**Kick-off: fire drone with ball drop**

Fire crews lose time on slopes, roofs and stores that a hose can't reach. We will build a battery drone that carries extinguishing balls, hovers over the fire and drops them. We sell through dealers, who do the repairs with hand tools and stock the spares. Plan for 120 aircraft a year.

**What it carries**
- Two dry-powder balls, each 150 mm across and 1.3 kg. They come with a snap hook of 4 mm wire, and measure 265 mm from the top of the hook to the bottom of the ball.
- Each ball drops on its own, within 0.5 s of the command. Loss of power must never release one. Rate each holding point at 15 N.
- The pilot needs a picture straight down for aiming, and ahead for flying.

**Flight**
- Supply is 44.4 V from the packs that our dealers already stock: 22 Ah, 5.5 kg, 166 x 104 x 146 mm, lifted out by straps on top. How many we use is open.
- Hover draw with both balls is rated at 4.1 kW. It must hover for 20 minutes with a fifth of the charge left.
- Take-off mass is 36 kg at most.
- If one motor or its electronics fail, the aircraft must still come down under control.

**Handling**
- With its rotors turning it stays inside a 2.2 m square, our marked pad.
- One person makes it ready for the van without tools. It may then be 1.0 m wide.
- It survives a 3 g landing with the whole load on one corner.
- It works in light rain, ash and dust.

**Cost**
Works cost should stay below 9,000 euros without packs and balls. Processes and suppliers are open.

The designer's answer:

**Staying up after a failure, inside 2.2 m**

1. **Loads.** I budget 31 kg at take-off: 11 kg of packs, 2.6 kg of balls, and the rest for drives and structure. Each corner lifts 31 × 9.81 / 4 = 76 N in hover. I design each arm for 200 N. A 3 g landing on one foot is 31 × 9.81 × 3 = 912 N.

2. **Eight rotors in four stacked pairs.** Four single rotors can't lose one and stay level. Eight side by side, with 744 mm propellers, need a circle of 372 / sin 22.5° = 972 mm radius, which fills a 2.54 m square. Pairs at ±600 and ±518 mm fill 1.94 x 1.78 m, with 292 mm between the nearest discs. The price is that each lower rotor works in the upper one's wash.

3. **Direct drive.** Hover takes 4,100 / 8 = 512 W a motor. At 2,550 rpm that is at most 1.9 N m, against 2.5 rated. At 3,800 rpm torque and thrust grow 2.2 times, to 4.3 N m against a peak of 5, and about 170 N a pair. Two bearings on a 15 mm shaft carry each rotor. If one stops, its partner needs about 3.8 N m. That is above its rating, so the pilot must land at once.

4. **Two packs.** They hold 2 × 22 × 44.4 = 1,954 Wh, and four fifths of that lasts 23 minutes. One pack gives about 15 minutes, even in the lighter aircraft. Three bring it to 36.5 kg. One stands in the open middle of the frame and one in an opening at its tail; both lift straight out.

**Arms that fold past each other**

5. **Tilted hinges.** On upright pivots the front and rear arms of a side would meet. I lean each pivot by 15°, so front arms fold downward and rear arms upward. Their motors then end about 125 mm below and above the frame's level.

6. **A latch at dead centre.** Thrust tries to fold the rear arms: 200 N × 0.497 m × sin 15° = 26 N m. The latch lies 65 mm from the pivot, so it must hold 395 N. A lever pulls a steel roller onto a set screw, adjusted to 600 N, which also takes up wear. A sprung hook snaps in only when the lever is home. A plain bolt would be simpler, but it leaves play.

7. **Friction in place of a motor.** Two disc springs press the hinge with 2,020 N on a lining: 2,020 × 0.35 × 6.8 mm = 4.8 N m. The arm's weight needs 2.7 N m at most, by estimate, so an unlatched arm stays where it is put.

8. **Carbon tubes, 7075 hinges.** At the socket's mouth 200 N × 443 mm = 89 N m, which is 41 MPa in a 40 x 2 mm tube. The same tubes in aluminium would add about 0.6 kg. Brackets and sockets are milled from 7075-T6. The cut that frees the socket's clamp ends in 6 mm holes, which lower the stress there.

9. **Folding blades.** Each blade turns on a 10 mm post between hub and cap. Its own pull straightens it in flight, and a wave washer holds it when parked. Glass-filled nylon is moulded, since 1,920 blades a year can pay for two moulds. Grooves in the deep root keep the walls thin enough to cool.

**Dropping a ball only on command**

10. **A pin through a clevis.** An electromagnet would let go when power fails. A servo that carries the hook would have to hold all the time. Here a 6 mm pin bears the ball and the servo only slides it. With friction of 0.3 at hook and clevis, 15 N needs about 9 N of pull, or 0.16 N m on an 18 mm crank, against 0.65 rated. The stroke is 2 × 18 × sin 22° = 13.5 mm.

11. **Legs set by the balls.** The hooks hang 280 mm up, which leaves 15 mm under each ball. The balls are 10 mm apart and pass the rubber feet by 16 mm. Each skid and its two legs are one bent 18 x 2 mm tube. One foot's 912 N × 57 mm offset, over about 300 mm³ beside the upper bolt hole, gives 173 MPa. 6061-T6 yields near 275. On the feet alone it could tip while it is folded. With packs out and both rear arms folded first, only about 18 mm are left in front; with the balls off too and both front arms folded first, about 40 are left at the back, by estimate. The usual 10° takes 65, with the balance 370 mm up. So a printed toe on each leg reaches 56 mm beyond the foot, which makes 74 mm in front and 96 behind. It stands half a millimetre off the ground, which costs about 3 of them. A 3 g landing on a toe has 67 mm offset and gives the leg 912 × 67 / 300 = 204 MPa. The toe itself sees about 17 MPa, and its nylon breaks near 45. The four add 0.2 kg.

12. **A bought camera gimbal.** It hangs on dampers under the nose and turns from 110° down to 60° up. The camera is centred on its three axes, so the small motors don't hold its weight.

**Frame, current and rain**

13. **Box beams.** Each arm twists its beam with 200 N × 474 mm = 95 N m. A closed 30 x 50 mm extrusion takes this at 18 MPa where it is whole; its cable openings need a stress sum and a twist test. It comes with screw ribs, so after sawing it needs only holes, cable slots and threads.

14. **One fuse for each motor.** Hover draws 92 A. The controllers limit themselves to 8 × 45 = 360 A, or 180 A a pack plug, against 200 A for 10 s. An eight-layer board feeds each controller through its own 40 A fuse; layers and fuses aren't in the model yet.

15. **Cables inside the arms.** Each motor has one 8 mm cable through hinge and tube. A springy coil in the tube pays out 80 mm, and folding takes 71.

16. **Wet parts closed or drained.** Controllers are potted. The board stands in a drained case under a foam gasket, and the lamps have O-rings. The packs stand uncovered: their maker must say if they bear rain, or they need a hood.

**Making 120 a year**
- Extruded and sawn: beams, motor saddles. Sawn from stock: rails, cross tubes.
- Laser-cut, some bent: decks, floors, corner plates, trays, cradle, link, pads, gasket.
- Milled: hinge parts, cross members, hubs and caps, controller housings and bands, shoes, clamps, clevises.
- Turned: pivots, rollers, release pins, motor sleeves. Pivots and rollers are hardened and ground.
- Moulded: blades, lenses, feet and both covers, which need draft and even walls.
- Printed in nylon powder, without tools: tees, toes, corner blocks, board case.
- Skids are bent soft, then aged. Hook springs are wound. The lamp and distribution boards are soldered.
- Bought: motors, controllers, carbon tubes, gimbal, servos, avionics, plugs, disc springs and bushes.

**Assembly and service**
1. Pin and screw the beams, cross members, corner plates and brackets; add the floors.
2. Fit the board's case, the board and the avionics; close the front deck.
3. Build the landing gear with trays and release, and screw it on from below.
4. Build each arm on the bench, hang it, and set its pivot nut and latch screw.
5. Draw the motor cables to the board, plug them in and close the rear deck.
6. Add camera and covers, then propellers, packs and balls.

A blade comes off with its hub's cap, and a leg set with plain screws and nuts. A new arm means opening the rear deck.

**Check against the brief**
- 120 a year: the processes above suit it; suppliers must still confirm their output.
- Two balls, 15 N each: met; 15 N × 7 mm / 4 bends the pin with 1.2 MPa, and the 2 mm cradle sees about 6; they yield near 200 or above.
- Release in 0.5 s: 44° at 375°/s is 0.12 s; to be tested loaded. Held without power: the ball's weight can't push the pin out; to be tested under vibration.
- View down and ahead: met; the camera turns from 110° down to 60° up.
- 44.4 V and the stocked packs: met; the trays leave 2 mm round each.
- Hover draw of 4.1 kW: missed as drawn; at nearly 33 kg it takes about 4.1 × (33 / 31)^1.5 = 4.5 kW. The parts must lose up to 2 kg before release, unless the buyer accepts 4.5 kW. Which parts can lose it has to be worked out, and the model still lacks this saving. Even at 31 kg the draw is to be tested.
- 20 minutes: 23 at 4.1 kW, but about 21 if it weighs 33 kg, too close to count as met before the 2 kg are lost; to be tested.
- 36 kg: 31 budgeted, and the parts may add up to nearly 33; to be tested by weighing the first one.
- 2.2 m square: met, 1.94 m.
- 1.0 m folded, without tools: about 0.86 m by estimate; to be tested.
- One motor lost: its partner has the torque on paper; how long it stands 3.8 N m must be worked out, then tested.
- Repairs with hand tools: blades, legs and whole arms unscrew, but sleeves and bands are bonded to their tubes, which no hand tool undoes. Dealers must stock each tube with both bonded on; to be tested with a dealer.
- 3 g on one corner: legs hold on paper, on a foot and on a toe, there with 217 MPa at 33 kg against 275; joints to be tested.
- Rain, ash and dust: to be tested.
- Heat over the fire: not shown; how low it may hover must be worked out from packs, blades and covers.
- 9,000 euros: not costed; the parts must be priced before release. Extruded beams, stock tubes, moulded blades and bought drives serve it.

**Weak spots**
- With 15 mm under the balls, it needs level, short ground; the buyer must say if crews have it.
- Dropping both balls moves the balance about 14 mm back; the rear rotors' share of the lift then grows by 14 / 518 = 3%.
- The socket may see 370 MPa beside its clamp cut at 130 N m, by estimate, against a yield of 480, but near 160 for 500 million load changes. Its life must be worked out, and it needs a fatigue test before any delivery, since a broken arm can bring the aircraft down. If it cracks, the wall beside the cut must be thicker, which adds mass.
- Some propellers must be turned outward before folding, and one side folds at a time. With both rear arms folded first, the toes hold it at 10° with only a few millimetres to spare, by estimate; to be tested on a slope. If it tips, they must be longer.

design.py (build123d, millimetres) builds the pieces and their assembly, and ends with product, the parts list, where each made piece names the folder of its shop programs. Its other words: bodies: what moves as one, the first standing still; joins: how the copies of a body hold; joints: a tree, each at 0 in the pose drawn; flexible: thin and springy; stops: copies that meet at the end of a range; loops: pins that close a linkage; springs: their two ends; cables: drawn only; order: each copy with the way it comes from, and how far; show: about six seconds of the product at work; set: formed after fitting; carries: the load of its use; yearly: how many are made in a year; spec: the ratings, loads, sizes and flows of such a product; drives: what moves each axis; tools: tool points with their payload; balances: it walks, flies, swims or balances. Part 1 of 4:

FILE: design.py
"""Coaxial X8 fire-fighting drone with four folding arms and a twin ball release."""
import math
from functools import cache

from build123d import *


# ---- Layout: the nose points to -y
ROTOR_X, ROTOR_Y, ARM_Z = 600, 518, 427
ARM_ANGLE = 35  # from the x axis, in plan
ARM_LENGTH = 497  # parting face of the hinge to the rotor axis
HINGE_ROLL = 15  # front arms fold downward and rear arms upward, so that they pass each other
FOLD, LATCH_SWING = 120, 45
PITCH = {2.5: 0.45, 3: 0.5, 4: 0.7, 5: 0.8, 6: 1, 8: 1.25}  # ISO 261 coarse
CLEAR = {3: 3.4, 4: 4.5, 5: 5.5}  # ISO 273 medium
CLINCH_HOLE = 4.2  # self-clinching nut M3

# ---- Frame
BEAM_W, BEAM_H, BEAM_L, BEAM_X = 30, 50, 504, 126
BEAM_WALL, BEAM_OUTER_WALL, BEAM_RIB_W, BEAM_RIB_H = 2, 3, 8, 6
BEAM_SLOT_Y, BEAM_SLOT_L, BEAM_SLOT_H = 84, 80, 24  # cable way to the board
LOOM_Y, LOOM_HOLE, ACCESS_HOLE = -236, 16, 9.5
BEAM_IN, BEAM_OUT = BEAM_X - BEAM_W / 2, BEAM_X + BEAM_W / 2
BEAM_LOW, BEAM_TOP = ARM_Z - BEAM_H / 2, ARM_Z + BEAM_H / 2
CROSS_Y, CROSS_W, CROSS_WINDOW, CROSS_PITCH = (-196, 136), 16, (56, 36), 65  # clear of the brackets' screws
CROSS_SCREW_X, CROSS_BOLT_Z, CROSS_THREAD, CROSS_DOWEL_Z = (-82, -48, 48, 82), 17.5, 9.5, 6
DOWEL_D, DOWEL_L, DOWEL_OUT, DOWEL_FIT = 4, 16, 3, 0.1  # ISO 8750 spring pins locate the frame's joints
DECK_T = 2
DECK_TOP, DECK_LOW = BEAM_TOP + DECK_T, BEAM_LOW - DECK_T
FRONT_DECK_Y, REAR_DECK_Y = (-250, -88), (42, 300)
APRON_W, APRON_H, BEND_R = 216, 27, 2
FRONT_APRON_H = 16
DECK_HOLE_AT, DECK_HOLE = (91, 104), 8
TOP_SCREW_Y = ((-232, -185, -150), (74, 145, 232))  # front deck, rear deck
FLOOR_SCREW_Y = ((-167,), (146, 175))  # nose floor, tail floor
NOSE_FLOOR = [(141, -158), (141, -255), (44, -343)]  # half outline
TAIL_FLOOR = [(70, 40), (70, 124), (141, 124), (141, 252), (88, 252), (88, 164)]  # half outline
CORNER_T, CORNER_Y = 8, (100, 236)
CORNER_SCREW_Y, CORNER_SCREW_Z = 110, 13
BLOCK_T, BLOCK_L, BLOCK_RIBS, BLOCK_SEAT = 14, 22, 3, 3  # ribbed block behind each front bracket
WAY_W, WAY_H = 36, 26  # cable way through beam and corner plate

# ---- Arm hinge: x along the arm from the parting face, y toward the pivot, z along the pivot
BRACKET_W, BRACKET_H, BRACKET_BORE = 48, 50, 28
PIVOT_HEAD, PIVOT_HEAD_T, PIVOT_FLATS, PIVOT_FLATS_H, PIVOT_END = 12, 11.5, 10, 3, 13  # the head slides in the upper cheek
FRICTION_D, FRICTION_T, THRUST_T, PIVOT_PLAY = 19, 1.5, 1, 0.03
DISC_D, DISC_T, DISC_CONE, DISCS = 16, 0.9, 0.09, 2  # DIN 2093 A 16, nested; the free cone is 0.35 high
CENTRE_HOLE = 2  # its depth in the tips of turned pins
PIVOT_Y, PIVOT_D, LUG_R, LUG_LAND, FORK_GAP, FORK_FLOOR = 34, 8, 10, 2.5, 34, 11
GUSSET_Y, GUSSET_RAMP, GUSSET_RAMP_FROM = 58, 14, 41
BRACKET_SCREWS = [(-16, -19), (22, -12), (-19, 12.5), (40, 18)]  # y, z on the mounting face
BRACKET_THREAD, BRACKET_DOWELS = 10, [(-20, -8), (32, 0)]
BRACKET_MOUTH, SOCKET_MOUTH = 3, 2  # radii that the motor cables slide over
FLUTE_X, FLUTE_L, FLUTE_W, FLUTE_Z, FLUTE_DEEP = -44, 52, 9, (-2, 13), 1.5  # in the gusset's flank, from the pivot
WINDOW_X, WINDOW_L, WINDOW_H = -22, 16, 18
SOCKET_W, SOCKET_H, SOCKET_BLOCK, SOCKET_L, SOCKET_EDGE = 47, 48, 34, 54, 5
SOCKET_SEAT, SOCKET_WAY, COLLAR_D = 3, 34, 46
EAR_X, EAR_Y, EAR_H, EAR_OUT = 45, 28.5, 14, 34
SLIT, SLIT_SAW, SLIT_AT = 1.5, 50, (60, 27)
RELIEF_X, RELIEF_SAW, RELIEF_Y = 34.5, 80, 44  # frees the collar from the block, so that it can close
RELIEF_END, RELIEF_END_D = (36.5, 8), 6  # that cut ends in a drilled hole on each side, so that no crack starts there
GROOVE_X, GROOVE_W, GROOVE_DEEP = (9, 26), 4, 1.5
CROSS_PIN_X, CROSS_PIN_Y = 17.5, -12  # beside the cables, which the fold draws away from it
BUSH_D, BUSH_L = 10, 12  # ISO 3547 wrapped bush
LEVER_PIVOT, ROLLER_X, LEVER_TIP = (-3, -31.5), 22, 88
LEVER_ROOT_H, LEVER_GRIP_H, LEVER_TAPER_END = 32, 13, 48
LEVER_SLOT, LEVER_BACK, LEVER_WALL, LEVER_R = 11, 9, 2.5, 7
LEVER_CRANK, LEVER_PAD, LEVER_WINDOW = (42, 53), (25, 31), (23.5, 49)  # from the lever's pivot
CATCH_H, CATCH_TIP, CATCH_X = 10, -36.5, (6, 17)
ANVIL_D, ANVIL_L, ANVIL_Y, ANVIL_PRELOAD = 5, 12, -31, 0.04  # ISO 4026 set screw in the catch; the roller bears on its tip
ROLLER_D, ROLLER_L, ROLLER_BORE = 8, 10, 4.2
KEEPER_X, KEEPER_TIP, KEEPER_LIP, KEEPER_DEEP = 28, -31, -28, 2  # the safety hook snaps under its lip
SAFETY_AT, SAFETY_W, SAFETY_SWING = (33, -37.5), 10.4, 14.8
SAFETY_TAIL, SAFETY_PAD, SAFETY_LEG, SAFETY_PLAY = 14.5, 9, (2.7, 6.7), 0.2  # from the hook's pivot
SPRING_D, SPRING_WIRE, SPRING_L, SPRING_FREE, SPRING_AT, SPRING_SEAT = 4, 0.5, 11, 13, (38, -28), 4.4
LEVER_PIN, ROLLER_PIN, SAFETY_PIN, CROSS_PIN = 5, 4, 3, 4  # ISO 8750 spring pins, in drilled holes
LEVER_PIN_L, ROLLER_PIN_L, SAFETY_PIN_L, CROSS_PIN_L = 35, 22, 18, 45

# ---- Arm and motor pod: x outward from the rotor axis, z up from the arm's axis
TUBE_D, TUBE_WALL, TUBE_END, TUBE_FIT = 40, 2, 30, 0.1
TUBE_SLOT_X, TUBE_SLOT_L, TUBE_SLOT_W = -118, 30, 16
SLEEVE_D, SLEEVE_X, RIVET_X, LENS_SCREW_X = 44, (-47, 47), (-38, 3), 42
RIVET_D, RIVET_HOLE, RIVET_GRIP = 3.2, 3.3, 4.2
KEY_X, KEY_D, KEY_L, KEY_DEEP = 33, 3, 8, 5.5  # a spring pin keeps each motor's axis upright; its blind hole stays clear of the O-ring's seat
SLEEVE_WAIST, SLEEVE_WAY = (20, 26), 28
LAMP_SEAT_D, LAMP_SEAT_X, LAMP_BOARD_D, LAMP_BOARD_T = 34, 36, 33.5, 1.6
LAMP_SEAL_D, LAMP_SEAL, LAMP_SEAL_H = 31, 1.5, 1.2  # an O-ring under the board keeps out water from the tube
LAMP_FLAT, LAMP_KEY = 15.5, (1, 5, 1.4)  # a lug on the lens lies on the board's flat
LENS_D, LENS_H, LENS_WALL = 39, 9, 2.2
SADDLE_X, SADDLE_W, SADDLE_WALL, SADDLE_Z, SADDLE_TOP = (-54, 47), 61, 3, 11, 15
SADDLE_SCREW_X, SADDLE_SCREW_Y, MOTOR_FOOT_X = (-49, 42), 26, 16
BAND_X, BAND_L, BAND_W, BAND_D, BAND_SCREW_Y = -96, 10, 64, 45, 28
ESC_X, ESC_W, ESC_Z, ESC_H, ESC_WALL = (-137, -56), 48, 17, 30, 2
ESC_ROOM, ESC_EAR_T, ESC_EDGE, ESC_NOTCH = 18, 4, 5, 11.5
FINS, FIN_PITCH, FIN_GAP, FIN_DEEP, FIN_FIRST = 10, 4.2, 2.5, 9, -59.5
ESC_SLOPES = ((-137, -125), (-56, -84))  # foot and crest of the two slopes
ESC_SLOPE_DROP = 6
PHASE_Y, PHASE_Z = (9.5, 13, 16.5), 25.5
MOTOR_Z, MOTOR_D, MOTOR_H = 26, 90, 32.5
STATOR_D, STATOR_H, SLOTS, POLES, SHAFT_D = 81, 20, 36, 42, 15
BEARING_D, BEARING_H, BEARING_Z = 28, 7, (3, 20)  # 6902-2RS
HUB_T, HUB_D, HUB_PILOT, HUB_SCREW = 4, 34, 10, (6, 10)
BLADE_PIVOT, POST_D, ROOT_D, ROOT_T, WASHER_T = 22, 10, 24, 9, 0.5
CAP_T, CAP_END_D, CAP_WAIST = 4, 27, 15
POST_H = ROOT_T + 2 * WASHER_T
HUB_Z = MOTOR_Z + MOTOR_H
BLADE_Z = HUB_Z + HUB_T + POST_H / 2
# 29 x 11 inch propeller. From the pivot: station, leading edge, trailing edge, twist, rise, thickness
BLADE_NECK = [(2, 10, -10, 0, 0, 8.4), (15, 12, -13, 3, 0, 8.2), (29, 18, -23, 14, 0.5, 6.5), (43, 23, -33, 21, 1.5, 4.9)]
BLADE_SPAN = [BLADE_NECK[-1], (80, 26.5, -31, 19, 3, 4.7), (130, 27, -28, 15.5, 4, 4.1), (190, 25, -24.5, 12.5, 3, 3.7),
              (250, 22, -20.5, 10, 0, 3.1), (305, 18, -17, 8, -4, 2.5), (350, 14.5, -14, 7, -9, 2)]
BLADE_CAMBER, BLADE_EDGE, BLADE_EDGE_DRAFT, BLADE_TIP = 0.04, 0.8, 0.2, 4
CORES = [(-8, 19), (-3.6, 6.8), (0.8, 7.6), (5.2, 6), (9.6, 19)]  # y and start of each groove
CORE_W, CORE_END, CORE_SKIN, ROOT_WEB, ROOT_SOLID = 1.4, 41, 3.2, 3.6, 65
STOW, STOW_AWAY = 90, 20  # blades folded for transport
BLADE_SWING = {"upper": (-92.5, 107.2), "lower": (-116, 103.5)}  # toward the trailing and the leading edge

# ---- Landing gear
LEG_D, LEG_WALL, LEG_Y, LEG_SPLAY, LEG_BEND, LEG_TOP = 18, 2, 228, 8, 36, 393
SKID_X, FOOT_D, FOOT_L, FOOT_Y, FOOT_RIBS = 185, 38, 52, 190, 6
SKID_Z = FOOT_D / 2
FOOT_BORE = 17.4  # stretched over the skid
BRACE_D, BRACE_WALL, BRACE_Z, BRACE_GAP = 14, 2, (161, 310), 13
TEE_L, TEE_WALL, TEE_BRANCH, TEE_SCREW_Z, TEE_BOLT_X = 46, 2.4, 38, 16.5, 27
TEE_FIT, SHOE_FIT = 0.4, 0.2
TEE_SEAT = LEG_D / 2 + TEE_WALL + 0.5
TOE_L, TOE_W, TOE_Z, TOE_SCREW_Z, TOE_BACK, TOE_TIP = 56, 14, 67, 22, 10, 46  # keeps the aircraft from tipping while only its front or rear arms are folded
SHOE_L, SHOE_T, SHOE_H, SHOE_BOSS, SHOE_SCREW_Y, SHOE_BOLT_Z = 48, 5, 28, 26, 18, 381
RAIL, RAIL_WALL, RAIL_X, RAIL_Y = 20, 1.5, 78, (-249, 292)
RAIL_Z = BRACE_Z[1] + BRACE_D / 2
RAIL_TOP = RAIL_Z + RAIL
CLAMP_WALL, CLAMP_L, CLAMP_EAR, CLAMP_SCREW_Y, CLAMP_GAP = 2.5, 34, 7, 12, 0.2  # it presses the cross tube on the rail, whose wall springs down onto the ears

# ---- Packs and electrics
PACK_W, PACK_L, PACK_H, PACK_Y = 166, 104, 146, (-25, 222)
STRAP_X, STRAP_W, STRAP_H = 46, 15, 44
TRAY_T, TRAY_H, TRAY_PLAY, TRAY_SCREW, PAD_T = 1.5, 30, 2, (RAIL_X, 61), 4
TRAY_BEND = 80  # the lips lean out and lead the pack in
BELT_W, BELT_T, BUCKLE, BUCKLE_Y, PACK_EDGE = 20, 1.2, (26, 30, 8), 28, 5  # a belt lashes each pack to its tray
PACK_Z = RAIL_TOP + TRAY_T + PAD_T
PACK_TOP = PACK_Z + PACK_H
BOARD_W, BOARD_L, BOARD_T, BOARD_Y, BOARD_SCREW, STANDOFF = 124, 76, 2, 84, (22, 32), 18
BOARD_Z = BEAM_LOW + STANDOFF
INLET_X, INLET_W, INLET_L, INLET_H, INLET_PINS = 17, 15, 29, 34, 14  # QS8 anti-spark socket
PLUG_H, INLET_BORE, INLET_DEEP = 30, 6, 10
LOOMS_AT, FEED_AT = ((0, -30), (0, 0)), (8, 31)  # latching sockets on the board
OUTLET_Y, OUTLET_W, OUTLET_L, OUTLET_H, OUTLET_DEEP, MOTOR_PLUG_L = (27, 9), 15.5, 17.3, 8.2, 7.5, 18  # upper and lower motor's socket
OUTLET_BACK, OUTLET_PINS, OUTLET_BORE, OUTLET_SIGNAL, OUTLET_TABS = 16.35, 7.2, 2.7, 3.65, (6, 6.75)  # legs of the XT60IPW
CASE_W, CASE_L, CASE_WALL, CASE_SCREW, CASE_BOSS, CASE_PLAY = 132, 84, 2, (60, 36), 10, 0.3  # splash case round the board
GASKET_T, GASKET_SQUEEZE, LOOM_D, DRAIN = 4, 1.2, 4, 3
CASE_H = BEAM_H - GASKET_T + GASKET_SQUEEZE
AUTOPILOT_AT, GNSS_AT, RADIO_AT, SUPPLY_AT = (0, -236), (0, -206), (-70, -272), (70, -272)
MODULE_SCREW_X = 24
WHIP_AT, WHIP_L = (-75, -300), 150
NOSE_WAYS = [(0, -270), (40, -222)]  # cable holes in the nose floor and the front deck
SWITCH_Z, SWITCH_D = 425, 12
MOTOR_CABLE, SLACK_X, SLACK_L, SLACK_R, SLACK_TURNS, SLACK_RAMP, SLACK_EASE = 8, -474, 330, 13.5, 3.5, 80, 10  # each motor cable is heat-set to a springy coil

# ---- Covers: each facet by three of its corners on the right half
COVER_WALL, COVER_EDGE, COVER_DRAFT = 2.5, 4, 1.5
CANOPY_REAR, CANOPY_LEDGE, CANOPY_TOP, CANOPY_SIDE = -172, 464, 490, 145
CHIN, JAW, NOSE, CHEEK, BROW = (46, -349, 396), (147, -256, 372), (42, -348, 429), (116, -280, 461), (55, -328, 464)
HUMP = {"crest": (55, -242, 490), "foot": (53, -288, 464), "side": (80, -250, 464)}
RIDGE_W, RIDGE_FLANK, RIDGE = 33, 25, [(-347.5, 429), (-338, 471), (-300, 486), (-242, 490)]
SHOULDER = {"top": (104, -220, 479), "outer": (129, -236, 479), "front": (115, -274, 460), "side": (144, -222, 457)}
HORN_AT, HORN_D, HORN_TOP_D, HORN_TOP = (118, -198), 32, 19, 500
CANOPY_SCREWS, EAR_SCREW = (89, -214), (124, -263)
TAIL_FRONT, TAIL_TOP, TAIL_BACK, TAIL_LOW = 162, 482, 332, 400
TAIL_SCREWS = [(107, 170), (100, 286)]
WELL_D = 8

# ---- Camera and release
CAMERA_AT, CAMERA_D = (0, -300, 320), 50
CAMERA_SCREW_D, CAMERA_SCREW, YOKE_SCREW = 3.4, (0, -7, -27), (28, -8.6, 0)
DAMPER, DAMPER_HOLE, GIMBAL_PLATE_Z, GIMBAL_PLATE_T = (20, 15), 7, 58, 2
BALL_D, BALL_X, BALL_Y = 150, 80, -135
DROP = 200  # until a ball is clear of the skids
BALL_TURN = {"right": 50, "left": 0}
RING_Z, RING_R, RING_WIRE, HOOK_WIRE, HOOK_L = 115, 13, 7, 4, 66
CRADLE_Z, CRADLE_T, CRADLE_Y, CRADLE_SCREW_Y = 288, 2, (-212, -116), (-196, -134)
PIN_D, PIN_Z, PIN_TIP, PIN_EYE, PIN_TAIL, PIN_FLAT = 6, 273.5, 9, -27, -32, 2  # from the hook
CLEVIS_W, CLEVIS_Y, CLEVIS_H, CLEVIS_GAP, CLEVIS_THROAT, CLEVIS_SCREW_Y = 14, (-20, 14), 22, 7, 17.5, (-12, 8.5)
CRANK, CRANK_SWING, LINK_L, LINK_W, LINK_T, LINK_PIN, LINK_SHOULDER = 18, 22, 22, 9, 3, 4, 4
SERVO_L, SERVO_W, SERVO_AXIS, SERVO_EARS, SERVO_HOLES = 40.4, 20, 10.1, 54.5, (49.5, 10)  # standard servo
HORN_Z, HORN_T = 12.5, 4  # from the servo's ears

# ---- Places worked out from the sizes
LOW = (Align.CENTER, Align.CENTER, Align.MIN)
HIGH = (Align.CENTER, Align.CENTER, Align.MAX)
UP, DOWN, FLIP = Vector(0, 0, 1), Vector(0, 0, -1), Rot(180, 0, 0)


def sin(a):
    return math.sin(math.radians(a))


def cos(a):
    return math.cos(math.radians(a))


def tan(a):
    return math.tan(math.radians(a))


def both(points):
    """The points and their mirror images in x."""
    return [(s * p[0], *p[1:]) for p in points for s in (-1, 1)]


def four(x, y):
    return both([(x, -y), (x, y)])


def whole(half):
    """A closed outline from its right half."""
    return [*half, *[(-x, y) for x, y in reversed(half)]]


def pod_plane(side, end):
    """side: -1 left, 1 right; end: -1 front, 1 rear."""
    return Plane((side * ROTOR_X, end * ROTOR_Y, ARM_Z), x_dir=(side * cos(ARM_ANGLE), end * sin(ARM_ANGLE), 0), z_dir=UP)


def hinge_plane(side, end):
    pod = pod_plane(side, end)
    to_pivot = Vector(side * sin(ARM_ANGLE), -end * cos(ARM_ANGLE), 0) * cos(HINGE_ROLL) + UP * (end * sin(HINGE_ROLL))
    return Plane(pod.origin - pod.x_dir * ARM_LENGTH, x_dir=pod.x_dir, z_dir=pod.x_dir.cross(to_pivot))


def leg_x(z):
    return SKID_X - (z - SKID_Z) * tan(LEG_SPLAY)


FRONT_RIGHT = hinge_plane(1, -1)
MOUNT_OUT = Vector(FRONT_RIGHT.x_dir.X, FRONT_RIGHT.y_dir.X, FRONT_RIGHT.z_dir.X)  # the mounting face's normal, in the bracket
MOUNT_ALONG = Vector(FRONT_RIGHT.x_dir.Y, FRONT_RIGHT.y_dir.Y, 0).normalized()  # the beam's direction, in the bracket's plan


def on_mount(y, z):
    """The point of the right bracket's mounting face at y, z."""
    return Vector((BEAM_OUT + CORNER_T - FRONT_RIGHT.origin.X - MOUNT_OUT.Y * y - MOUNT_OUT.Z * z) / MOUNT_OUT.X, y, z)


def on_beam(y, z):
    """The same point of the front bracket as y along the beam and z from the beam's middle."""
    p = FRONT_RIGHT.from_local_coords(on_mount(y, z))
    return round(p.Y, 2), round(p.Z - ARM_Z, 2)


CORNER_HOLES = [on_beam(*p) for p in BRACKET_SCREWS]
CORNER_SCREWS = [(-CORNER_SCREW_Y, s * CORNER_SCREW_Z) for s in (-1, 1)]
CORNER_TAPS = [*CORNER_SCREWS, (-CORNER_SCREW_Y, 0)]
CORNER_DOWELS = [on_beam(*p) for p in BRACKET_DOWELS]
BRACKET_DOWEL_DEEP = DOWEL_L - DOWEL_OUT - CORNER_T + 0.5
CROSS_BOLTS, CROSS_DOWELS = [[(y, s * z) for y in CROSS_Y for s in (-1, 1)] for z in (CROSS_BOLT_Z, CROSS_DOWEL_Z)]
LUG_H = FORK_GAP - 2 * FRICTION_T
PIVOT_SHANK = THRUST_T + LUG_H / 2 + BRACKET_H / 2
IN_LEVER = -Vector(LEVER_PIVOT)
WAY_Y = on_beam(0, 0)[0]
DECK_SCREWS = [both([(BEAM_X, y) for y in ys]) + [(x, cross) for x in CROSS_SCREW_X] for ys, cross in zip(TOP_SCREW_Y, CROSS_Y)]
FLOOR_SCREWS = [both([(BEAM_X, y) for y in ys]) + [(x, cross) for x in CROSS_SCREW_X] for ys, cross in zip(FLOOR_SCREW_Y, CROSS_Y)]
SHOE_SCREWS = [both([(BEAM_X, end * LEG_Y + s * SHOE_SCREW_Y) for s in (-1, 1)]) for end in (-1, 1)]
MODULE_SCREWS = [(x + s * MODULE_SCREW_X, y) for x, y in (RADIO_AT, SUPPLY_AT) for s in (-1, 1)]
DAMPERS = [(x, CAMERA_AT[1] + y) for x, y in four(*DAMPER)]
BOARD_SCREWS = [(x, BOARD_Y + y) for x, y in four(*BOARD_SCREW)]
CASE_SCREWS = [(x, BOARD_Y + y) for x, y in four(*CASE_SCREW)]
OUTLETS = [(side, end * y) for y in OUTLET_Y for side, end in four(1, 1)]
CASE_LEADS = [(-1, LOOMS_AT[0], LOOMS_AT[0][1]), (1, LOOMS_AT[1], LOOMS_AT[0][1]), (1, FEED_AT, FEED_AT[1])]  # each small lead: the side on which it leaves, its socket, y of its notch
CLAMP_SCREWS = [end * LEG_Y + s * CLAMP_SCREW_Y for end in (-1, 1) for s in (-1, 1)]
SERVO_X = BALL_X - CRANK
SERVO_Y = BALL_Y + PIN_EYE - LINK_L - CRANK * sin(CRANK_SWING)
SERVO_MID = SERVO_L / 2 - SERVO_AXIS
SERVO_SCREWS = [(side * SERVO_X + x, SERVO_Y + SERVO_MID + y) for side in (-1, 1) for x, y in four(SERVO_HOLES[1] / 2, SERVO_HOLES[0] / 2)]
CLEVIS_SCREWS = both([(BALL_X, BALL_Y + y) for y in CLEVIS_SCREW_Y])
HOOK_Z = PIN_Z + PIN_D / 2 + HOOK_WIRE / 2
BALL_Z = HOOK_Z - HOOK_L + HOOK_WIRE / 2 + RING_WIRE / 2 - RING_R - RING_Z
LEG_L = (LEG_TOP - SKID_Z) / cos(LEG_SPLAY)


def bore(at, along, d, depth):
    """A flat-bottomed hole in the piece that is being built."""
    with Locations(Plane(at, z_dir=along)):
        Cylinder(d / 2, depth, align=LOW, mode=Mode.SUBTRACT)


def tapped(at, along, m, depth):
    """A blind tapped hole; the tap drill goes three pitches further."""
    bore(at, along, m, depth)
    bore(at, along, m - PITCH[m], depth + 3 * PITCH[m])


def lead_in(at, along, d, size=0.5):
    with Locations(Plane(at, z_dir=along)):
        Cone(d / 2 + size, d / 2 - 0.1, size + 0.1, align=LOW, mode=Mode.SUBTRACT)


def bell_mouth(at, along, d, radius):
    """Rounds the mouth of a bore in the piece that is being built."""
    with BuildSketch(Plane(at, x_dir=along, z_dir=UP)) as corner:
        with Locations((0, d / 2)):
            Rectangle(radius, radius, align=Align.MIN)
        holes([(radius, d / 2 + radius)], 2 * radius)
    revolve(corner.sketch.faces(), axis=Axis(at, along), mode=Mode.SUBTRACT)


def holes(points, d):
    """Round holes in the sketch that is being built."""
    with Locations(*points):
        Circle(d / 2, mode=Mode.SUBTRACT)


def near(vertices, *points):
    return [vertices.sort_by_distance((*p, 0))[0] for p in points]


# ---------------------------------------------------------------- Frame
def beam_section():
    """The beams' extrusion; its thick wall lies at +x."""
    with BuildSketch() as section:
        RectangleRounded(BEAM_W, BEAM_H, 1)
        with BuildSketch(mode=Mode.SUBTRACT) as room:
            with Locations(((BEAM_WALL - BEAM_OUTER_WALL) / 2, 0)):
                Rectangle(BEAM_W - BEAM_WALL - BEAM_OUTER_WALL, BEAM_H - 2 * BEAM_WALL)
            with Locations((0, BEAM_H / 2), (0, -BEAM_H / 2)):
                Rectangle(BEAM_RIB_W, 2 * BEAM_RIB_H, mode=Mode.SUBTRACT)  # screw ribs
            fillet(room.vertices(), 0.5)
    return section.sketch


def beam_taps():
    """y of the M4 holes in the top and in the bottom rib."""
    return [y for ys in TOP_SCREW_Y for y in ys], [*sum(FLOOR_SCREW_Y, ()), *(y for ys in SHOE_SCREWS for x, y in ys if x > 0)]


def make_right_beam():
    with BuildPart() as beam:
        extrude(Plane.XZ * beam_section(), amount=BEAM_L / 2, both=True)
        for ys, way in zip(beam_taps(), (1, -1)):
            for y in ys:
                bore((0, y, way * BEAM_H / 2), (0, 0, -way), 4, BEAM_RIB_H + 1)
        for turn in (1, -1):  # the rear corner is the front one turned over
            for y, z in CORNER_HOLES + CORNER_SCREWS:
                bore((BEAM_W / 2, turn * y, turn * z), (-1, 0, 0), CLEAR[5], BEAM_OUTER_WALL + 1)
                bore((-BEAM_W / 2, turn * y, turn * z), (1, 0, 0), ACCESS_HOLE, BEAM_W - BEAM_OUTER_WALL)
            for y, z in CORNER_DOWELS:
                bore((BEAM_W / 2, turn * y, turn * z), (-1, 0, 0), DOWEL_D + DOWEL_FIT, BEAM_OUTER_WALL + 1)
        for y, z in CROSS_BOLTS:
            bore((-BEAM_W / 2, y, z), (1, 0, 0), CLEAR[5], BEAM_WALL + 1)
            bore((BEAM_W / 2, y, z), (-1, 0, 0), ACCESS_HOLE, BEAM_W - BEAM_WALL - 1)
        for y, z in CROSS_DOWELS:
            bore((-BEAM_W / 2, y, z), (1, 0, 0), DOWEL_D + DOWEL_FIT, BEAM_WALL + 1)
        with BuildSketch(Plane.YZ.offset(BEAM_W / 2)):
            with Locations((WAY_Y, 0), (-WAY_Y, 0)):
                SlotOverall(WAY_W, WAY_H - 4)
        extrude(amount=-BEAM_OUTER_WALL - 1, mode=Mode.SUBTRACT)
        with BuildSketch(Plane.YZ.offset(-BEAM_W / 2)):
            with Locations((BEAM_SLOT_Y, 0)):
                RectangleRounded(BEAM_SLOT_L, BEAM_SLOT_H, 6)
            with Locations((LOOM_Y, 0)):
                Circle(LOOM_HOLE / 2)
        extrude(amount=BEAM_WALL + 1, mode=Mode.SUBTRACT)
    return beam.part


def make_left_beam():
    with BuildPart() as beam:
        add(mirror(make_right_beam(), Plane.YZ, mode=Mode.PRIVATE))
    return beam.part


def make_cross_member():
    with BuildPart() as member:
        with BuildSketch(Plane.XZ):
            Rectangle(2 * BEAM_IN, BEAM_H)
            with GridLocations(CROSS_PITCH, 0, 3, 1):
                RectangleRounded(*CROSS_WINDOW, 7, mode=Mode.SUBTRACT)
        extrude(amount=CROSS_W / 2, both=True)
        for x in CROSS_SCREW_X:
            bore((x, 0, BEAM_H / 2), DOWN, 4, BEAM_H)
        for side, s in four(1, 1):
            tapped((side * BEAM_IN, 0, s * CROSS_BOLT_Z), (-side, 0, 0), 5, CROSS_THREAD)
            bore((side * BEAM_IN, 0, s * CROSS_DOWEL_Z), (-side, 0, 0), DOWEL_D, DOWEL_L - DOWEL_OUT)
    return member.part


def front_deck_face():
    with BuildSketch() as face:
        with Locations((0, sum(FRONT_DECK_Y) / 2)):
            RectangleRounded(2 * BEAM_OUT, FRONT_DECK_Y[1] - FRONT_DECK_Y[0], 4)
        holes(DECK_SCREWS[0], CLEAR[4])
        holes(both([CANOPY_SCREWS]), CLINCH_HOLE)
        holes([NOSE_WAYS[1]], LOOM_HOLE)
    return face.sketch


def make_front_deck():
    with BuildPart() as deck:
        extrude(front_deck_face(), amount=DECK_T, dir=UP)
        extrude(Plane.YZ * flange(FRONT_DECK_Y[1], 0, DECK_T, DECK_T - FRONT_APRON_H, 1, -1), amount=APRON_W / 2, both=True)  # turns the cut edge away from the pack
    return deck.part


def rear_deck_face():
    front, back = REAR_DECK_Y
    with BuildSketch() as face:
        Polygon(*whole([(BEAM_OUT, front), (BEAM_OUT, BEAM_L / 2), (BEAM_IN - 3, back)]), align=None)
        fillet(face.vertices(), 4)
        with Locations((0, PACK_Y[1] - 6)):  # the cut edge lies behind the tail cover's smooth walls, and 20 ahead of the pack
            RectangleRounded(PACK_W + 10, PACK_L + 28, 6, mode=Mode.SUBTRACT)
        holes(both([DECK_HOLE_AT]), DECK_HOLE)
        with Locations(*both([(INLET_X, BOARD_Y)])):
            RectangleRounded(INLET_W + 2, INLET_L + 2, 3, mode=Mode.SUBTRACT)
        holes(DECK_SCREWS[1], CLEAR[4])
        holes(both(TAIL_SCREWS), CLINCH_HOLE)
    return face.sketch


def flange(edge, z, t, reach, way=1, rise=1):
    """The section of a square bend that starts at edge, on a sheet from z to z + t, with its flange reaching to the height reach."""
    with BuildSketch() as section:
        with Locations((edge, z + t + BEND_R if rise > 0 else z - BEND_R)) as centre:
            Circle(BEND_R + t)
            Circle(BEND_R, mode=Mode.SUBTRACT)
            Rectangle(20, 20, align=(Align.MIN if way > 0 else Align.MAX, Align.MAX if rise > 0 else Align.MIN), mode=Mode.INTERSECT)
        start = centre.locations[0].position.Y
        with Locations((edge + way * (BEND_R + t / 2), (start + reach) / 2)):
            Rectangle(t, abs(reach - start))
    return section.sketch


def make_rear_deck():
    with BuildPart() as deck:
        extrude(rear_deck_face(), amount=DECK_T, dir=UP)
        extrude(Plane.YZ * flange(REAR_DECK_Y[0], 0, DECK_T, DECK_T - APRON_H, -1, -1), amount=APRON_W / 2, both=True)  # apron in front of the board
    return deck.part


def make_nose_floor():
    with BuildPart() as floor:
        with BuildSketch() as face:
            Polygon(*whole(NOSE_FLOOR[::-1]), align=None)
            fillet(face.vertices(), 4)
            holes(FLOOR_SCREWS[0] + SHOE_SCREWS[0], CLEAR[4])
            holes(MODULE_SCREWS + both([EAR_SCREW]), CLINCH_HOLE)
            holes(DAMPERS, DAMPER_HOLE)
            holes([NOSE_WAYS[0]], LOOM_HOLE)
            holes([WHIP_AT], 6.5)  # SMA bulkhead
        extrude(amount=DECK_T)
    return floor.part


def make_tail_floor():
    with BuildPart() as floor:
        with BuildSketch() as face:
            Polygon(*whole(TAIL_FLOOR), align=None)
            inside = near(face.vertices(), *both([TAIL_FLOOR[1], TAIL_FLOOR[-1]]))
            fillet([v for v in face.vertices() if v not in inside], 4)
            fillet(near(face.vertices(), *both([TAIL_FLOOR[-1]])), 15)
            fillet(near(face.vertices(), *both([TAIL_FLOOR[1]])), 20)
            holes(FLOOR_SCREWS[1] + SHOE_SCREWS[1], CLEAR[4])
            holes(BOARD_SCREWS + CASE_SCREWS, CLEAR[3])
            holes(both([(CASE_SCREW[0], BOARD_Y)]), DRAIN)
        extrude(amount=DECK_T)
    return floor.part


def make_corner_plate():
    """x runs along the beam, y up."""
    with BuildPart() as plate:
        with BuildSketch():
            with Locations((-sum(CORNER_Y) / 2, 0)):
                RectangleRounded(CORNER_Y[1] - CORNER_Y[0], BEAM_H, 5)
            holes(CORNER_HOLES, CLEAR[5])
            holes(CORNER_TAPS, 5)
            holes(CORNER_DOWELS, DOWEL_D)
            with Locations((WAY_Y, 0)):
                SlotOverall(WAY_W - 4, WAY_H - 6, mode=Mode.SUBTRACT)
            with Locations((-CORNER_SCREW_Y - 18, 0)):
                RectangleRounded(14, 32, 4, mode=Mode.SUBTRACT)
        extrude(amount=CORNER_T / 2, both=True)
    return plate.part


def make_corner_block():
    """x = 0 lies on the corner plate; a lip over the plate's edge keeps it square."""
    with BuildPart() as block:
        with BuildSketch(Plane.XZ) as section:
            Polygon((0, -BEAM_H / 2), (BLOCK_T, -BEAM_H / 2), (BLOCK_T, BEAM_H / 2 + DECK_T), (1 - CORNER_T, BEAM_H / 2 + DECK_T), (1 - CORNER_T, BEAM_H / 2), (0, BEAM_H / 2), align=None)
            fillet(section.vertices().group_by(Axis.X)[-1], 1.5)
            with Locations(*[(BLOCK_T * k / BLOCK_RIBS, BEAM_H / 2 + DECK_T) for k in range(1, BLOCK_RIBS)]):
                Rectangle(1.5, 3, mode=Mode.SUBTRACT)
        extrude(amount=BLOCK_L / 2, both=True)
        with Locations(*[(BLOCK_T * k / BLOCK_RIBS, s * BLOCK_L / 2, 0) for k in range(1, BLOCK_RIBS) for s in (-1, 1)]):
            Box(1.5, 3, 2 * BEAM_H, mode=Mode.SUBTRACT)
        bore((BLOCK_SEAT, 0, 0), (1, 0, 0), ACCESS_HOLE, BLOCK_T)
        bore((0, 0, 0), (1, 0, 0), CLEAR[5], BLOCK_SEAT)
    return block.part


# ---------------------------------------------------------------- Arm hinge
def gusset_ramp():
    """The plane that tapers the gusset, with its normal pointing out of the metal."""
    return Plane(MOUNT_ALONG * GUSSET_RAMP_FROM + DOWN * (BRACKET_H / 2), z_dir=MOUNT_ALONG * sin(GUSSET_RAMP) + DOWN * cos(GUSSET_RAMP))


GUSSET_TOE = on_mount(GUSSET_Y, BRACKET_H / 2 + 6).X
GUSSET_FLANK = Plane((0, PIVOT_Y + LUG_R, 0), x_dir=(-GUSSET_TOE, PIVOT_Y + LUG_R - GUSSET_Y, 0), z_dir=(GUSSET_Y - PIVOT_Y - LUG_R, -GUSSET_TOE, 0))  # its y points down


def lug_land(way):
    """The flat under a pivot lug, which lets the cutter finish the parting face, and its tangent to the lug."""
    turn = 2 * math.degrees(math.atan(LUG_LAND / LUG_R))
    return (0, PIVOT_Y - LUG_R), (way * LUG_LAND, PIVOT_Y - LUG_R), (way * LUG_R * sin(turn), PIVOT_Y - LUG_R * cos(turn))


def bracket_blank():
    """The bracket before its mounting face is cut."""
    half, (ax, ay), land = BRACKET_W / 2, LEVER_PIVOT, lug_land(1)
    heel = on_mount(-half, BRACKET_H / 2 + 6)
    with BuildPart() as bracket:
        with BuildSketch():
            with BuildLine():
                Polyline(*land[::-1], (0, -half), (heel.X, -half), (GUSSET_TOE, GUSSET_Y), (0, PIVOT_Y + LUG_R))
                ThreePointArc((0, PIVOT_Y + LUG_R), (LUG_R, PIVOT_Y), land[-1])
            make_face()
            with BuildSketch(mode=Mode.SUBTRACT) as hollow:
                Polygon((-16, 20), (-16, 42), (-70, 49), (-49, 20), align=None)
                fillet(hollow.vertices(), 5)
        extrude(amount=BRACKET_H / 2, both=True)
        with BuildSketch() as lug:  # carries the lever, and stops it when open
            reach = LEVER_BACK + LEVER_WALL
            stop = Vector(-sin(LATCH_SWING), -cos(LATCH_SWING))
            Polygon((-20, -half + 3), (-20, -half), (-12, -half), Vector(ax, ay) + stop * reach, (ax, ay), (0, ay), (0, -half + 3), align=None)
            with Locations(LEVER_PIVOT):
                Circle(5.5)
            fillet(near(lug.vertices(), (-12, -half), tuple(Vector(ax, ay) + stop * 5.5)[:2], (0, ay + 4.6)), 2.6)
        extrude(amount=CATCH_H / 2, both=True)
        with BuildSketch(Plane.YZ.offset(-FORK_FLOOR)):
            with Locations((PIVOT_Y + 6, 0)):
                RectangleRounded(40, FORK_GAP, 4.5)
        extrude(amount=FORK_FLOOR + LUG_R, mode=Mode.SUBTRACT)
        bore((1, 0, 0), (-1, 0, 0), BRACKET_BORE, 90)
        bell_mouth((0, 0, 0), (-1, 0, 0), BRACKET_BORE, BRACKET_MOUTH)
        with BuildSketch(Plane.XZ.offset(half + 1)):
            with Locations((WINDOW_X, 0)):
                RectangleRounded(WINDOW_L, WINDOW_H, 3.5)
        extrude(amount=-half, mode=Mode.SUBTRACT)
        bore((0, PIVOT_Y, BRACKET_H / 2), DOWN, PIVOT_HEAD, BRACKET_H)
        bore((ax, ay, CATCH_H / 2), DOWN, LEVER_PIN + 0.1, CATCH_H)
        for way in (1, -1):
            lead_in((0, PIVOT_Y, way * BRACKET_H / 2), (0, 0, -way), PIVOT_HEAD)
        split(bisect_by=gusset_ramp(), keep=Keep.BOTTOM)
    return bracket.part


def make_right_bracket():
    with BuildPart() as bracket:
        add(bracket_blank())
        split(bisect_by=Plane(on_mount(0, 0), z_dir=MOUNT_OUT))
        for spot in BRACKET_SCREWS:
            tapped(on_mount(*spot), MOUNT_OUT, 5, BRACKET_THREAD + 1.5)
        for spot in BRACKET_DOWELS:
            bore(on_mount(*spot), MOUNT_OUT, DOWEL_D + DOWEL_FIT, BRACKET_DOWEL_DEEP)
        with BuildSketch(GUSSET_FLANK):
            with Locations(*[(FLUTE_X, -z) for z in FLUTE_Z]):
                SlotOverall(FLUTE_L, FLUTE_W)
        extrude(amount=FLUTE_DEEP, both=True, mode=Mode.SUBTRACT)
    return bracket.part


def make_left_bracket():
    with BuildPart() as bracket:
        add(mirror(make_right_bracket(), Plane.XY, mode=Mode.PRIVATE))
    return bracket.part


def make_arm_socket():
    half, lean = SOCKET_W / 2, FOLD - 90
    pad = Vector(0, PIVOT_Y) + Vector(sin(lean), cos(lean)) * FORK_FLOOR  # meets the fork's floor when the arm is folded
    run = Vector(cos(lean), -sin(lean))
    with BuildPart() as socket:
        with BuildSketch(Plane.YZ):
            RectangleRounded(SOCKET_W, SOCKET_H, SOCKET_EDGE)
        extrude(amount=SOCKET_BLOCK)
        with BuildSketch(Plane.YZ.offset(SOCKET_BLOCK)) as collar:
            Circle(COLLAR_D / 2)
            Rectangle(EAR_OUT, EAR_H, align=(Align.MIN, Align.CENTER))
            fillet(near(collar.vertices(), (COLLAR_D / 2, EAR_H / 2), (COLLAR_D / 2, -EAR_H / 2)), 3.5)
        extrude(amount=SOCKET_L - SOCKET_BLOCK)
        with BuildSketch() as lug:
            with Locations((0, PIVOT_Y)):
                Circle(LUG_R)
            knee = pad + run * ((EAR_OUT - pad.Y) / run.Y)
            Polygon(*lug_land(-1)[::-1], (0, half), (SOCKET_BLOCK, half), (SOCKET_BLOCK, EAR_OUT), knee, pad + run * 3,
                    Vector(0, PIVOT_Y) + Vector(sin(lean), cos(lean)) * LUG_R, (0, PIVOT_Y + LUG_R - 1), align=None)
            fillet(near(lug.vertices(), (knee.X, knee.Y)), 8)
        extrude(amount=LUG_H / 2, both=True)
        with BuildSketch() as posts:  # the catch and the keeper
            feet = [(x, -half) for x in (*CATCH_X, KEEPER_X)]
            tips = [(x, CATCH_TIP) for x in CATCH_X]
            Polygon((2, 2 - half), (2, -half), feet[0], *tips, *feet[1:], (KEEPER_X, KEEPER_TIP), (SOCKET_BLOCK, KEEPER_TIP), (SOCKET_BLOCK, 2 - half), align=None)
            fillet(near(posts.vertices(), *tips, (KEEPER_X, KEEPER_TIP)), 2)
            fillet(near(posts.vertices(), *feet), 2.6)
            chamfer(near(posts.vertices(), (SOCKET_BLOCK, KEEPER_TIP)), 1.2)
        extrude(amount=CATCH_H / 2, both=True)
        with Locations((SOCKET_BLOCK, (KEEPER_LIP - half) / 2)):
            Box(2 * KEEPER_DEEP, -KEEPER_LIP - half, 2 * CATCH_H, mode=Mode.SUBTRACT)
        bore((CATCH_X[0], ANVIL_Y, 0), (1, 0, 0), ANVIL_D, ANVIL_L)
        with Locations(*[(x, 0, s * SOCKET_H / 2) for x in GROOVE_X for s in (-1, 1)]):
            Box(GROOVE_W, SOCKET_W, 2 * GROOVE_DEEP, mode=Mode.SUBTRACT)
        bore((SOCKET_L, 0, 0), (-1, 0, 0), TUBE_D + TUBE_FIT, SOCKET_L - SOCKET_SEAT)
        bore((SOCKET_L, 0, 0), (-1, 0, 0), SOCKET_WAY, SOCKET_L)
        lead_in((SOCKET_L, 0, 0), (-1, 0, 0), TUBE_D + TUBE_FIT)
        bell_mouth((0, 0, 0), (1, 0, 0), SOCKET_WAY, SOCKET_MOUTH)
        with Locations(SLIT_AT):
            Cylinder(SLIT_SAW / 2, SLIT, mode=Mode.SUBTRACT)
        bore((RELIEF_X, RELIEF_Y, 0), (1, 0, 0), RELIEF_SAW, SLIT)
        for x, y, d in ((0, PIVOT_Y, BUSH_D), (CROSS_PIN_X, CROSS_PIN_Y, CROSS_PIN), (EAR_X, EAR_Y, CLEAR[4]), (*RELIEF_END, RELIEF_END_D)):
            bore((x, y, SOCKET_H / 2), DOWN, d, SOCKET_H)
        for way in (1, -1):
            lead_in((0, PIVOT_Y, way * LUG_H / 2), (0, 0, -way), BUSH_D)
    return socket.part


def make_latch_lever():
    """Its origin is its pivot."""
    back, tip, (knee, heel) = -LEVER_BACK - LEVER_WALL, LEVER_TIP - LEVER_PIVOT[0], LEVER_CRANK
    flank, taper_end = -SOCKET_W / 2 - LEVER_PIVOT[1], LEVER_TAPER_END - LEVER_PIVOT[0]
    pad = [(LEVER_PAD[1] + 3, LEVER_R), (LEVER_PAD[1], flank), (LEVER_PAD[0], flank), (LEVER_PAD[0] - 3, LEVER_R)]  # stops on the socket
    with BuildPart() as lever:
        with BuildSketch() as plan:
            Polygon((0, back), (knee, back), (heel, 1), (tip - 24, 1), (tip - 20, 3), (tip - 5, 3), (tip, -1), (tip + 2, 2), (tip - 4, LEVER_R), *pad, (0, LEVER_R), align=None)
            Circle(LEVER_R)
            fillet(near(plan.vertices(), (heel, 1), (tip - 20, 3), (tip - 5, 3), pad[0], pad[-1]), 5.5)
            fillet(near(plan.vertices(), (0, -LEVER_R)), 2.2)
            fillet(near(plan.vertices(), (knee, back), (tip, -1), (tip + 2, 2), (tip - 4, LEVER_R)), 1)
            holes([(0, 0)], LEVER_PIN)
            holes([(ROLLER_X - LEVER_PIVOT[0], 0)], ROLLER_PIN)
            holes([IN_LEVER + SAFETY_AT], SAFETY_PIN)
        extrude(amount=LEVER_ROOT_H / 2, both=True)
        with BuildSketch(Plane.XZ):
            side = [(-LEVER_R - 1, LEVER_ROOT_H / 2), (0, LEVER_ROOT_H / 2), (taper_end, LEVER_GRIP_H / 2), (tip + 3, LEVER_GRIP_H / 2)]
            Polygon(*[(x, -z) for x, z in side], *side[::-1], align=None)
        extrude(amount=20, both=True, mode=Mode.INTERSECT)
        for start, floor in ((-2 * LEVER_R, LEVER_BACK), (LEVER_WINDOW[0], -back)):  # the slot, and the trigger's window in its floor
            with BuildSketch(Plane.XZ.offset(floor)):
                with Locations(((start + LEVER_WINDOW[1]) / 2, 0)):
                    RectangleRounded(LEVER_WINDOW[1] - start, LEVER_SLOT, 3.5)
            extrude(amount=-25, mode=Mode.SUBTRACT)
        bore(IN_LEVER + SPRING_AT, (1, 0, 0), SPRING_SEAT, SPRING_L)
    return lever.part


def make_safety_hook():
    """Its origin is its pivot. The trigger lies flush in the lever's back; its tail stops under that back, and on the roller when pressed."""
    (front, rear), wall = SAFETY_LEG, LEVER_PIVOT[1] - LEVER_BACK - SAFETY_AT[1]
    tip, lip, face = SOCKET_BLOCK - KEEPER_DEEP + 0.3 - SAFETY_AT[0], KEEPER_LIP + SAFETY_PLAY - SAFETY_AT[1], wall - LEVER_WALL
    with BuildPart() as hook:
        with BuildSketch() as plan:
            trigger = [(-3.5, wall + 2), (-SAFETY_TAIL, wall + 2), (-SAFETY_TAIL, wall), (-SAFETY_PAD, wall), (-SAFETY_PAD, face), (6, face), (9.5, -1.5), (9.5, 1), (rear, 4)]
            nose = [(rear, lip + 3.3), (tip + 2.3, lip + 3.3), (tip, lip + 0.8), (tip, lip), (front, lip), (front, 3.5), (-3.5, 3.5)]
            Polygon(*trigger, *nose, align=None)
            fillet(near(plan.vertices(), trigger[0], trigger[3], trigger[-1], *nose[-3:]), 1.6)
            holes([(0, 0)], SAFETY_PIN + 0.2)
        extrude(amount=SAFETY_W / 2, both=True)
        bore(Vector(SPRING_AT) - SAFETY_AT, (1, 0, 0), SPRING_SEAT, SPRING_L)
    return hook.part


def make_hook_spring():
    return make_ring(SPRING_D - 2 * SPRING_WIRE, SPRING_D, SPRING_L)


def make_pivot_pin():
    """z = 0 is the head's underside, which bears on the thrust washer; the tip is M8."""
    r, shank, head, tip = PIVOT_D / 2, (PIVOT_D - PIVOT_PLAY) / 2, (PIVOT_HEAD - PIVOT_PLAY) / 2, -PIVOT_SHANK - PIVOT_END
    with BuildPart() as pin:
        with BuildSketch(Plane.XZ):
            Polygon((0, tip + CENTRE_HOLE), (CENTRE_HOLE * tan(30), tip), (r - 0.8, tip), (r, tip + 0.8), (r, -PIVOT_SHANK), (shank, -PIVOT_SHANK), (shank, 0), (head - 0.3, 0), (head, 0.3),
                    (head, PIVOT_HEAD_T - 0.5), (head - 0.5, PIVOT_HEAD_T), (0, PIVOT_HEAD_T), align=None)
        revolve(axis=Axis.Z)
        with Locations(*both([(PIVOT_FLATS, 0, PIVOT_HEAD_T)])):
            Box(PIVOT_FLATS, PIVOT_HEAD, 2 * PIVOT_FLATS_H, mode=Mode.SUBTRACT)
    return pin.part


def make_latch_roller():
    return make_ring(ROLLER_BORE, ROLLER_D, ROLLER_L)

# ---------------------------------------------------------------- Motor pod
def make_arm_tube(side):
    """Roll-wrapped carbon tube, as it comes cut and drilled; x = 0 at the rotor axis."""
    with BuildPart() as tube:
        with BuildSketch(Plane.YZ.offset(TUBE_END)):
            Circle(TUBE_D / 2)
            Circle(TUBE_D / 2 - TUBE_WALL, mode=Mode.SUBTRACT)
        extrude(amount=SOCKET_SEAT - ARM_LENGTH - TUBE_END)
        with BuildSketch():
            with Locations((TUBE_SLOT_X, 0)):
                SlotOverall(TUBE_SLOT_L, TUBE_SLOT_W)
        extrude(amount=TUBE_D, both=True, mode=Mode.SUBTRACT)
        for x in RIVET_X:
            bore((x, -TUBE_D, 0), (0, 1, 0), RIVET_HOLE, 2 * TUBE_D)
        across, to_pivot = Vector(0, side * sin(HINGE_ROLL), cos(HINGE_ROLL)), Vector(0, side * cos(HINGE_ROLL), -sin(HINGE_ROLL))
        bore(Vector(CROSS_PIN_X - ARM_LENGTH, 0, 0) + to_pivot * CROSS_PIN_Y - across * TUBE_D, across, CROSS_PIN + 0.1, 2 * TUBE_D)
    return tube.part


def sleeve_profiles():
    """Outside and inside of the motor sleeve as (x, radius)."""
    (a, b), r, fit = SLEEVE_X, SLEEVE_D / 2, (TUBE_D + TUBE_FIT) / 2
    outside = [(a, r - 0.3), (a + 0.3, r), (SLEEVE_WAIST[0], r), (SLEEVE_WAIST[0], r - 0.5), (SLEEVE_WAIST[1], r - 0.5), (SLEEVE_WAIST[1], r), (b - 0.3, r), (b, r - 0.3)]
    inside = [(b, LAMP_SEAT_D / 2 + 0.5), (b - 0.5, LAMP_SEAT_D / 2), (LAMP_SEAT_X, LAMP_SEAT_D / 2), (LAMP_SEAT_X, LAMP_SEAL_D / 2),
              (LAMP_SEAT_X - LAMP_SEAL_H, LAMP_SEAL_D / 2), (LAMP_SEAT_X - LAMP_SEAL_H, SLEEVE_WAY / 2), (TUBE_END, SLEEVE_WAY / 2), (TUBE_END, fit), (a + 0.5, fit), (a, fit + 0.5)]
    return outside, inside


def make_motor_sleeve():
    with BuildPart() as sleeve:
        with BuildSketch():
            Polygon(*sum(sleeve_profiles(), []), align=None)
        revolve(axis=Axis.X)
        for x in RIVET_X:
            bore((x, -SLEEVE_D, 0), (0, 1, 0), RIVET_HOLE, 2 * SLEEVE_D)
        bore((LENS_SCREW_X, -SLEEVE_D, 0), (0, 1, 0), 3, 2 * SLEEVE_D)
        for way in (1, -1):
            bore((KEY_X, 0, way * SLEEVE_D / 2), DOWN * way, KEY_D + 0.2, KEY_DEEP)
    return sleeve.part


def saddle_section():
    with BuildSketch() as section:
        Circle(SLEEVE_D / 2 + SADDLE_WALL)
        with Locations((0, SADDLE_Z)):
            Rectangle(SADDLE_W, SADDLE_TOP - SADDLE_Z, align=(Align.CENTER, Align.MIN))
            Rectangle(SADDLE_W, SLEEVE_D, align=(Align.CENTER, Align.MAX), mode=Mode.SUBTRACT)
        Circle(SLEEVE_D / 2, mode=Mode.SUBTRACT)
        fillet(section.vertices(), 0.5)
    return section.sketch


def make_motor_saddle():
    with BuildPart() as saddle:
        extrude(Plane.YZ.offset(SADDLE_X[0]) * saddle_section(), amount=SADDLE_X[1] - SADDLE_X[0], dir=(1, 0, 0))
        for x, y in four(MOTOR_FOOT_X, SADDLE_SCREW_Y):
            bore((x, y, 0), UP, CLEAR[4], SLEEVE_D)
        for x in SADDLE_SCREW_X:
            for y in (-SADDLE_SCREW_Y, SADDLE_SCREW_Y):
                bore((x, y, 0), UP, CLEAR[3], SLEEVE_D)
        bore((KEY_X, 0, 0), UP, KEY_D, SLEEVE_D)
    return saddle.part


def make_controller_band():
    """Lies flat: z is the tube's axis."""
    with BuildPart() as band:
        with BuildSketch() as face:
            RectangleRounded(BAND_W, 2 * ESC_Z, 1)
            Circle(BAND_D / 2)
            fillet([v for v in face.vertices() if abs(v.X) < BAND_D / 2], 5)
            Circle((TUBE_D + TUBE_FIT) / 2, mode=Mode.SUBTRACT)
        extrude(amount=BAND_L / 2, both=True)
        for way in (1, -1):
            lead_in((0, 0, way * BAND_L / 2), (0, 0, -way), TUBE_D + TUBE_FIT)
            for x in (-BAND_SCREW_Y, BAND_SCREW_Y):
                tapped((x, way * ESC_Z, 0), (0, -way, 0), 3, 8)
    return band.part


def make_controller_housing():
    """x as in the pod; z = 0 is its rim."""
    mid, length = sum(ESC_X) / 2, ESC_X[1] - ESC_X[0]
    with BuildPart() as housing:
        with BuildSketch(Plane.YZ.offset(ESC_X[0])) as section:
            Rectangle(ESC_W, ESC_H, align=(Align.CENTER, Align.MIN))
            chamfer(section.vertices().group_by(Axis.Y)[-1], ESC_EDGE)
        extrude(amount=length)
        with BuildSketch():
            with Locations((mid, 0)):
                RectangleRounded(length, ESC_W, 5)
        extrude(amount=ESC_H, mode=Mode.INTERSECT)
        with BuildSketch(Plane.XZ):
            for foot, crest in ESC_SLOPES:
                Polygon((foot, ESC_H - ESC_SLOPE_DROP), (crest, ESC_H), (foot, ESC_H), align=None)
        extrude(amount=ESC_W, both=True, mode=Mode.SUBTRACT)
        with Locations(*[(FIN_FIRST - k * FIN_PITCH, 0, ESC_H) for k in range(FINS)]):
            Box(FIN_GAP, 2 * ESC_W, 2 * FIN_DEEP, mode=Mode.SUBTRACT)
        with BuildSketch() as ears:
            with Locations((BAND_X, 0)):
                SlotOverall(BAND_W + 2, BAND_L, rotation=90)
            holes([(BAND_X, s * BAND_SCREW_Y) for s in (-1, 1)], CLEAR[3])
        extrude(amount=ESC_EAR_T)
        with BuildSketch():
            with Locations((mid, 0)):
                RectangleRounded(length - 2 * ESC_WALL, ESC_W - 2 * ESC_WALL, 4.5)
        extrude(amount=ESC_ROOM, mode=Mode.SUBTRACT)
        bore((ESC_X[0], 0, -ESC_Z), (1, 0, 0), TUBE_D, length)  # cradle on the arm tube
        with Locations((ESC_X[1], PHASE_Y[1], 0)):
            Box(4 * ESC_WALL, 11, 2 * ESC_NOTCH, mode=Mode.SUBTRACT)  # passes the phase leads, and drains a lower housing down to its potting
    return housing.part


def lens_blank(draft=1.5):
    """z = 0 lies on the sleeve's end."""
    foot, r = LAMP_SEAT_X + LAMP_BOARD_T - SLEEVE_X[1], LAMP_SEAT_D / 2 - 0.05
    with BuildPart() as lens:
        with BuildSketch(Plane.XZ) as section:
            Polygon((0, LENS_H), (LENS_D / 2 - LENS_H * tan(3), LENS_H), (LENS_D / 2, 2), (LENS_D / 2, 0), (r, 0), (r + foot * tan(draft / 2), foot), (r - LENS_WALL + 0.3, foot),
                    (r - LENS_WALL - 0.1, LENS_H - LENS_WALL), (0, LENS_H - LENS_WALL), align=None)
            chamfer(near(section.vertices(), (LENS_D / 2, LENS_H)), 1.5)
            for x in (5, 11):  # rings that spread the light
                Polygon((x - 1.3, LENS_H), (x, LENS_H - 0.7), (x + 1.3, LENS_H), align=None, mode=Mode.SUBTRACT)
        revolve(axis=Axis.Z)
        with Locations((LAMP_FLAT + 0.15, 0, foot)):
            Box(*LAMP_KEY, align=(Align.MIN, Align.CENTER, Align.MAX))
    return lens.part


def make_lamp_lens():
    with BuildPart() as lens:
        add(lens_blank())
        bore((0, -LENS_D, LENS_SCREW_X - SLEEVE_X[1]), (0, 1, 0), 3.2, 2 * LENS_D)
    return lens.part


def make_lamp_board():
    with BuildPart() as board:
        Cylinder(LAMP_BOARD_D / 2, LAMP_BOARD_T, align=LOW)
        split(bisect_by=Plane.YZ.offset(LAMP_FLAT), keep=Keep.BOTTOM)
    return board.part


# ---------------------------------------------------------------- Propeller
def make_hub():
    with BuildPart() as hub:
        with BuildSketch() as face:
            SlotCenterToCenter(2 * BLADE_PIVOT, ROOT_D)
            Circle(HUB_D / 2)
            fillet([v for v in face.vertices() if abs(v.X) < HUB_D / 2], 6)
            holes(four(*HUB_SCREW), CLEAR[3])
            holes([(0, 0)], HUB_PILOT)
        extrude(amount=HUB_T)
        with Locations(*both([(BLADE_PIVOT, 0, HUB_T)])):
            Cylinder(POST_D / 2 - 0.025, POST_H, align=LOW)
        chamfer(hub.edges().group_by(Axis.Z)[-1], 0.3)
        lead_in((0, 0, 0), UP, HUB_PILOT)
        for x in (-BLADE_PIVOT, BLADE_PIVOT):
            bore((x, 0, 0), UP, 4, HUB_T + POST_H)
    return hub.part


def make_hub_cap():
    with BuildPart() as cap:
        with BuildSketch() as face:
            Rectangle(2 * BLADE_PIVOT, CAP_WAIST)
            with Locations(*both([(BLADE_PIVOT, 0)])):
                Circle(CAP_END_D / 2)
            fillet([v for v in face.vertices() if abs(v.X) < BLADE_PIVOT and abs(v.Y) > 1], 10)
        extrude(amount=CAP_T)
        with BuildSketch(Plane.XY.offset(CAP_T)):  # a rim stands all round
            offset(face.sketch, -2.5)
        extrude(amount=-0.5, mode=Mode.SUBTRACT)
        with Locations(*both([(BLADE_PIVOT, 0, CAP_T - 0.5)])):
            CounterSinkHole(CLEAR[4] / 2, 4.5, counter_sink_angle=90)  # ISO 10642 M4
    return cap.part


def camber(row, share):
    """y and z of the blade's mean line, at that share of the chord from the leading edge."""
    x, lead, trail, twist, rise, thick = row
    y = lead + (trail - lead) * share
    return y, rise + y * tan(twist) + 4 * BLADE_CAMBER * (lead - trail) * share * (1 - share) * min(x / BLADE_NECK[-1][0], 1)


def aerofoil(row):
    """A cambered section with a drafted land at each edge; the belly is the wider side."""
    x, thick, shares = row[0], row[5], (0.006, 0.1, 0.33, 0.65, 1)
    half = [(thick - BLADE_EDGE / 3) * 1.3 * math.sqrt(s) * (1 - s) + BLADE_EDGE / 2 * s for s in shares]
    back, belly = [[Vector(x, camber(row, s)[0], camber(row, s)[1] + way * h) for s, h in zip(shares, half)] for way in (1, -1)]
    back[0], back[-1] = back[0] - Vector(0, BLADE_EDGE_DRAFT), back[-1] + Vector(0, BLADE_EDGE_DRAFT)
    return Face(Wire([Edge.make_spline(back), Edge.make_line(back[-1], belly[-1]), Edge.make_spline(belly[::-1]), Edge.make_line(belly[0], back[0])]))
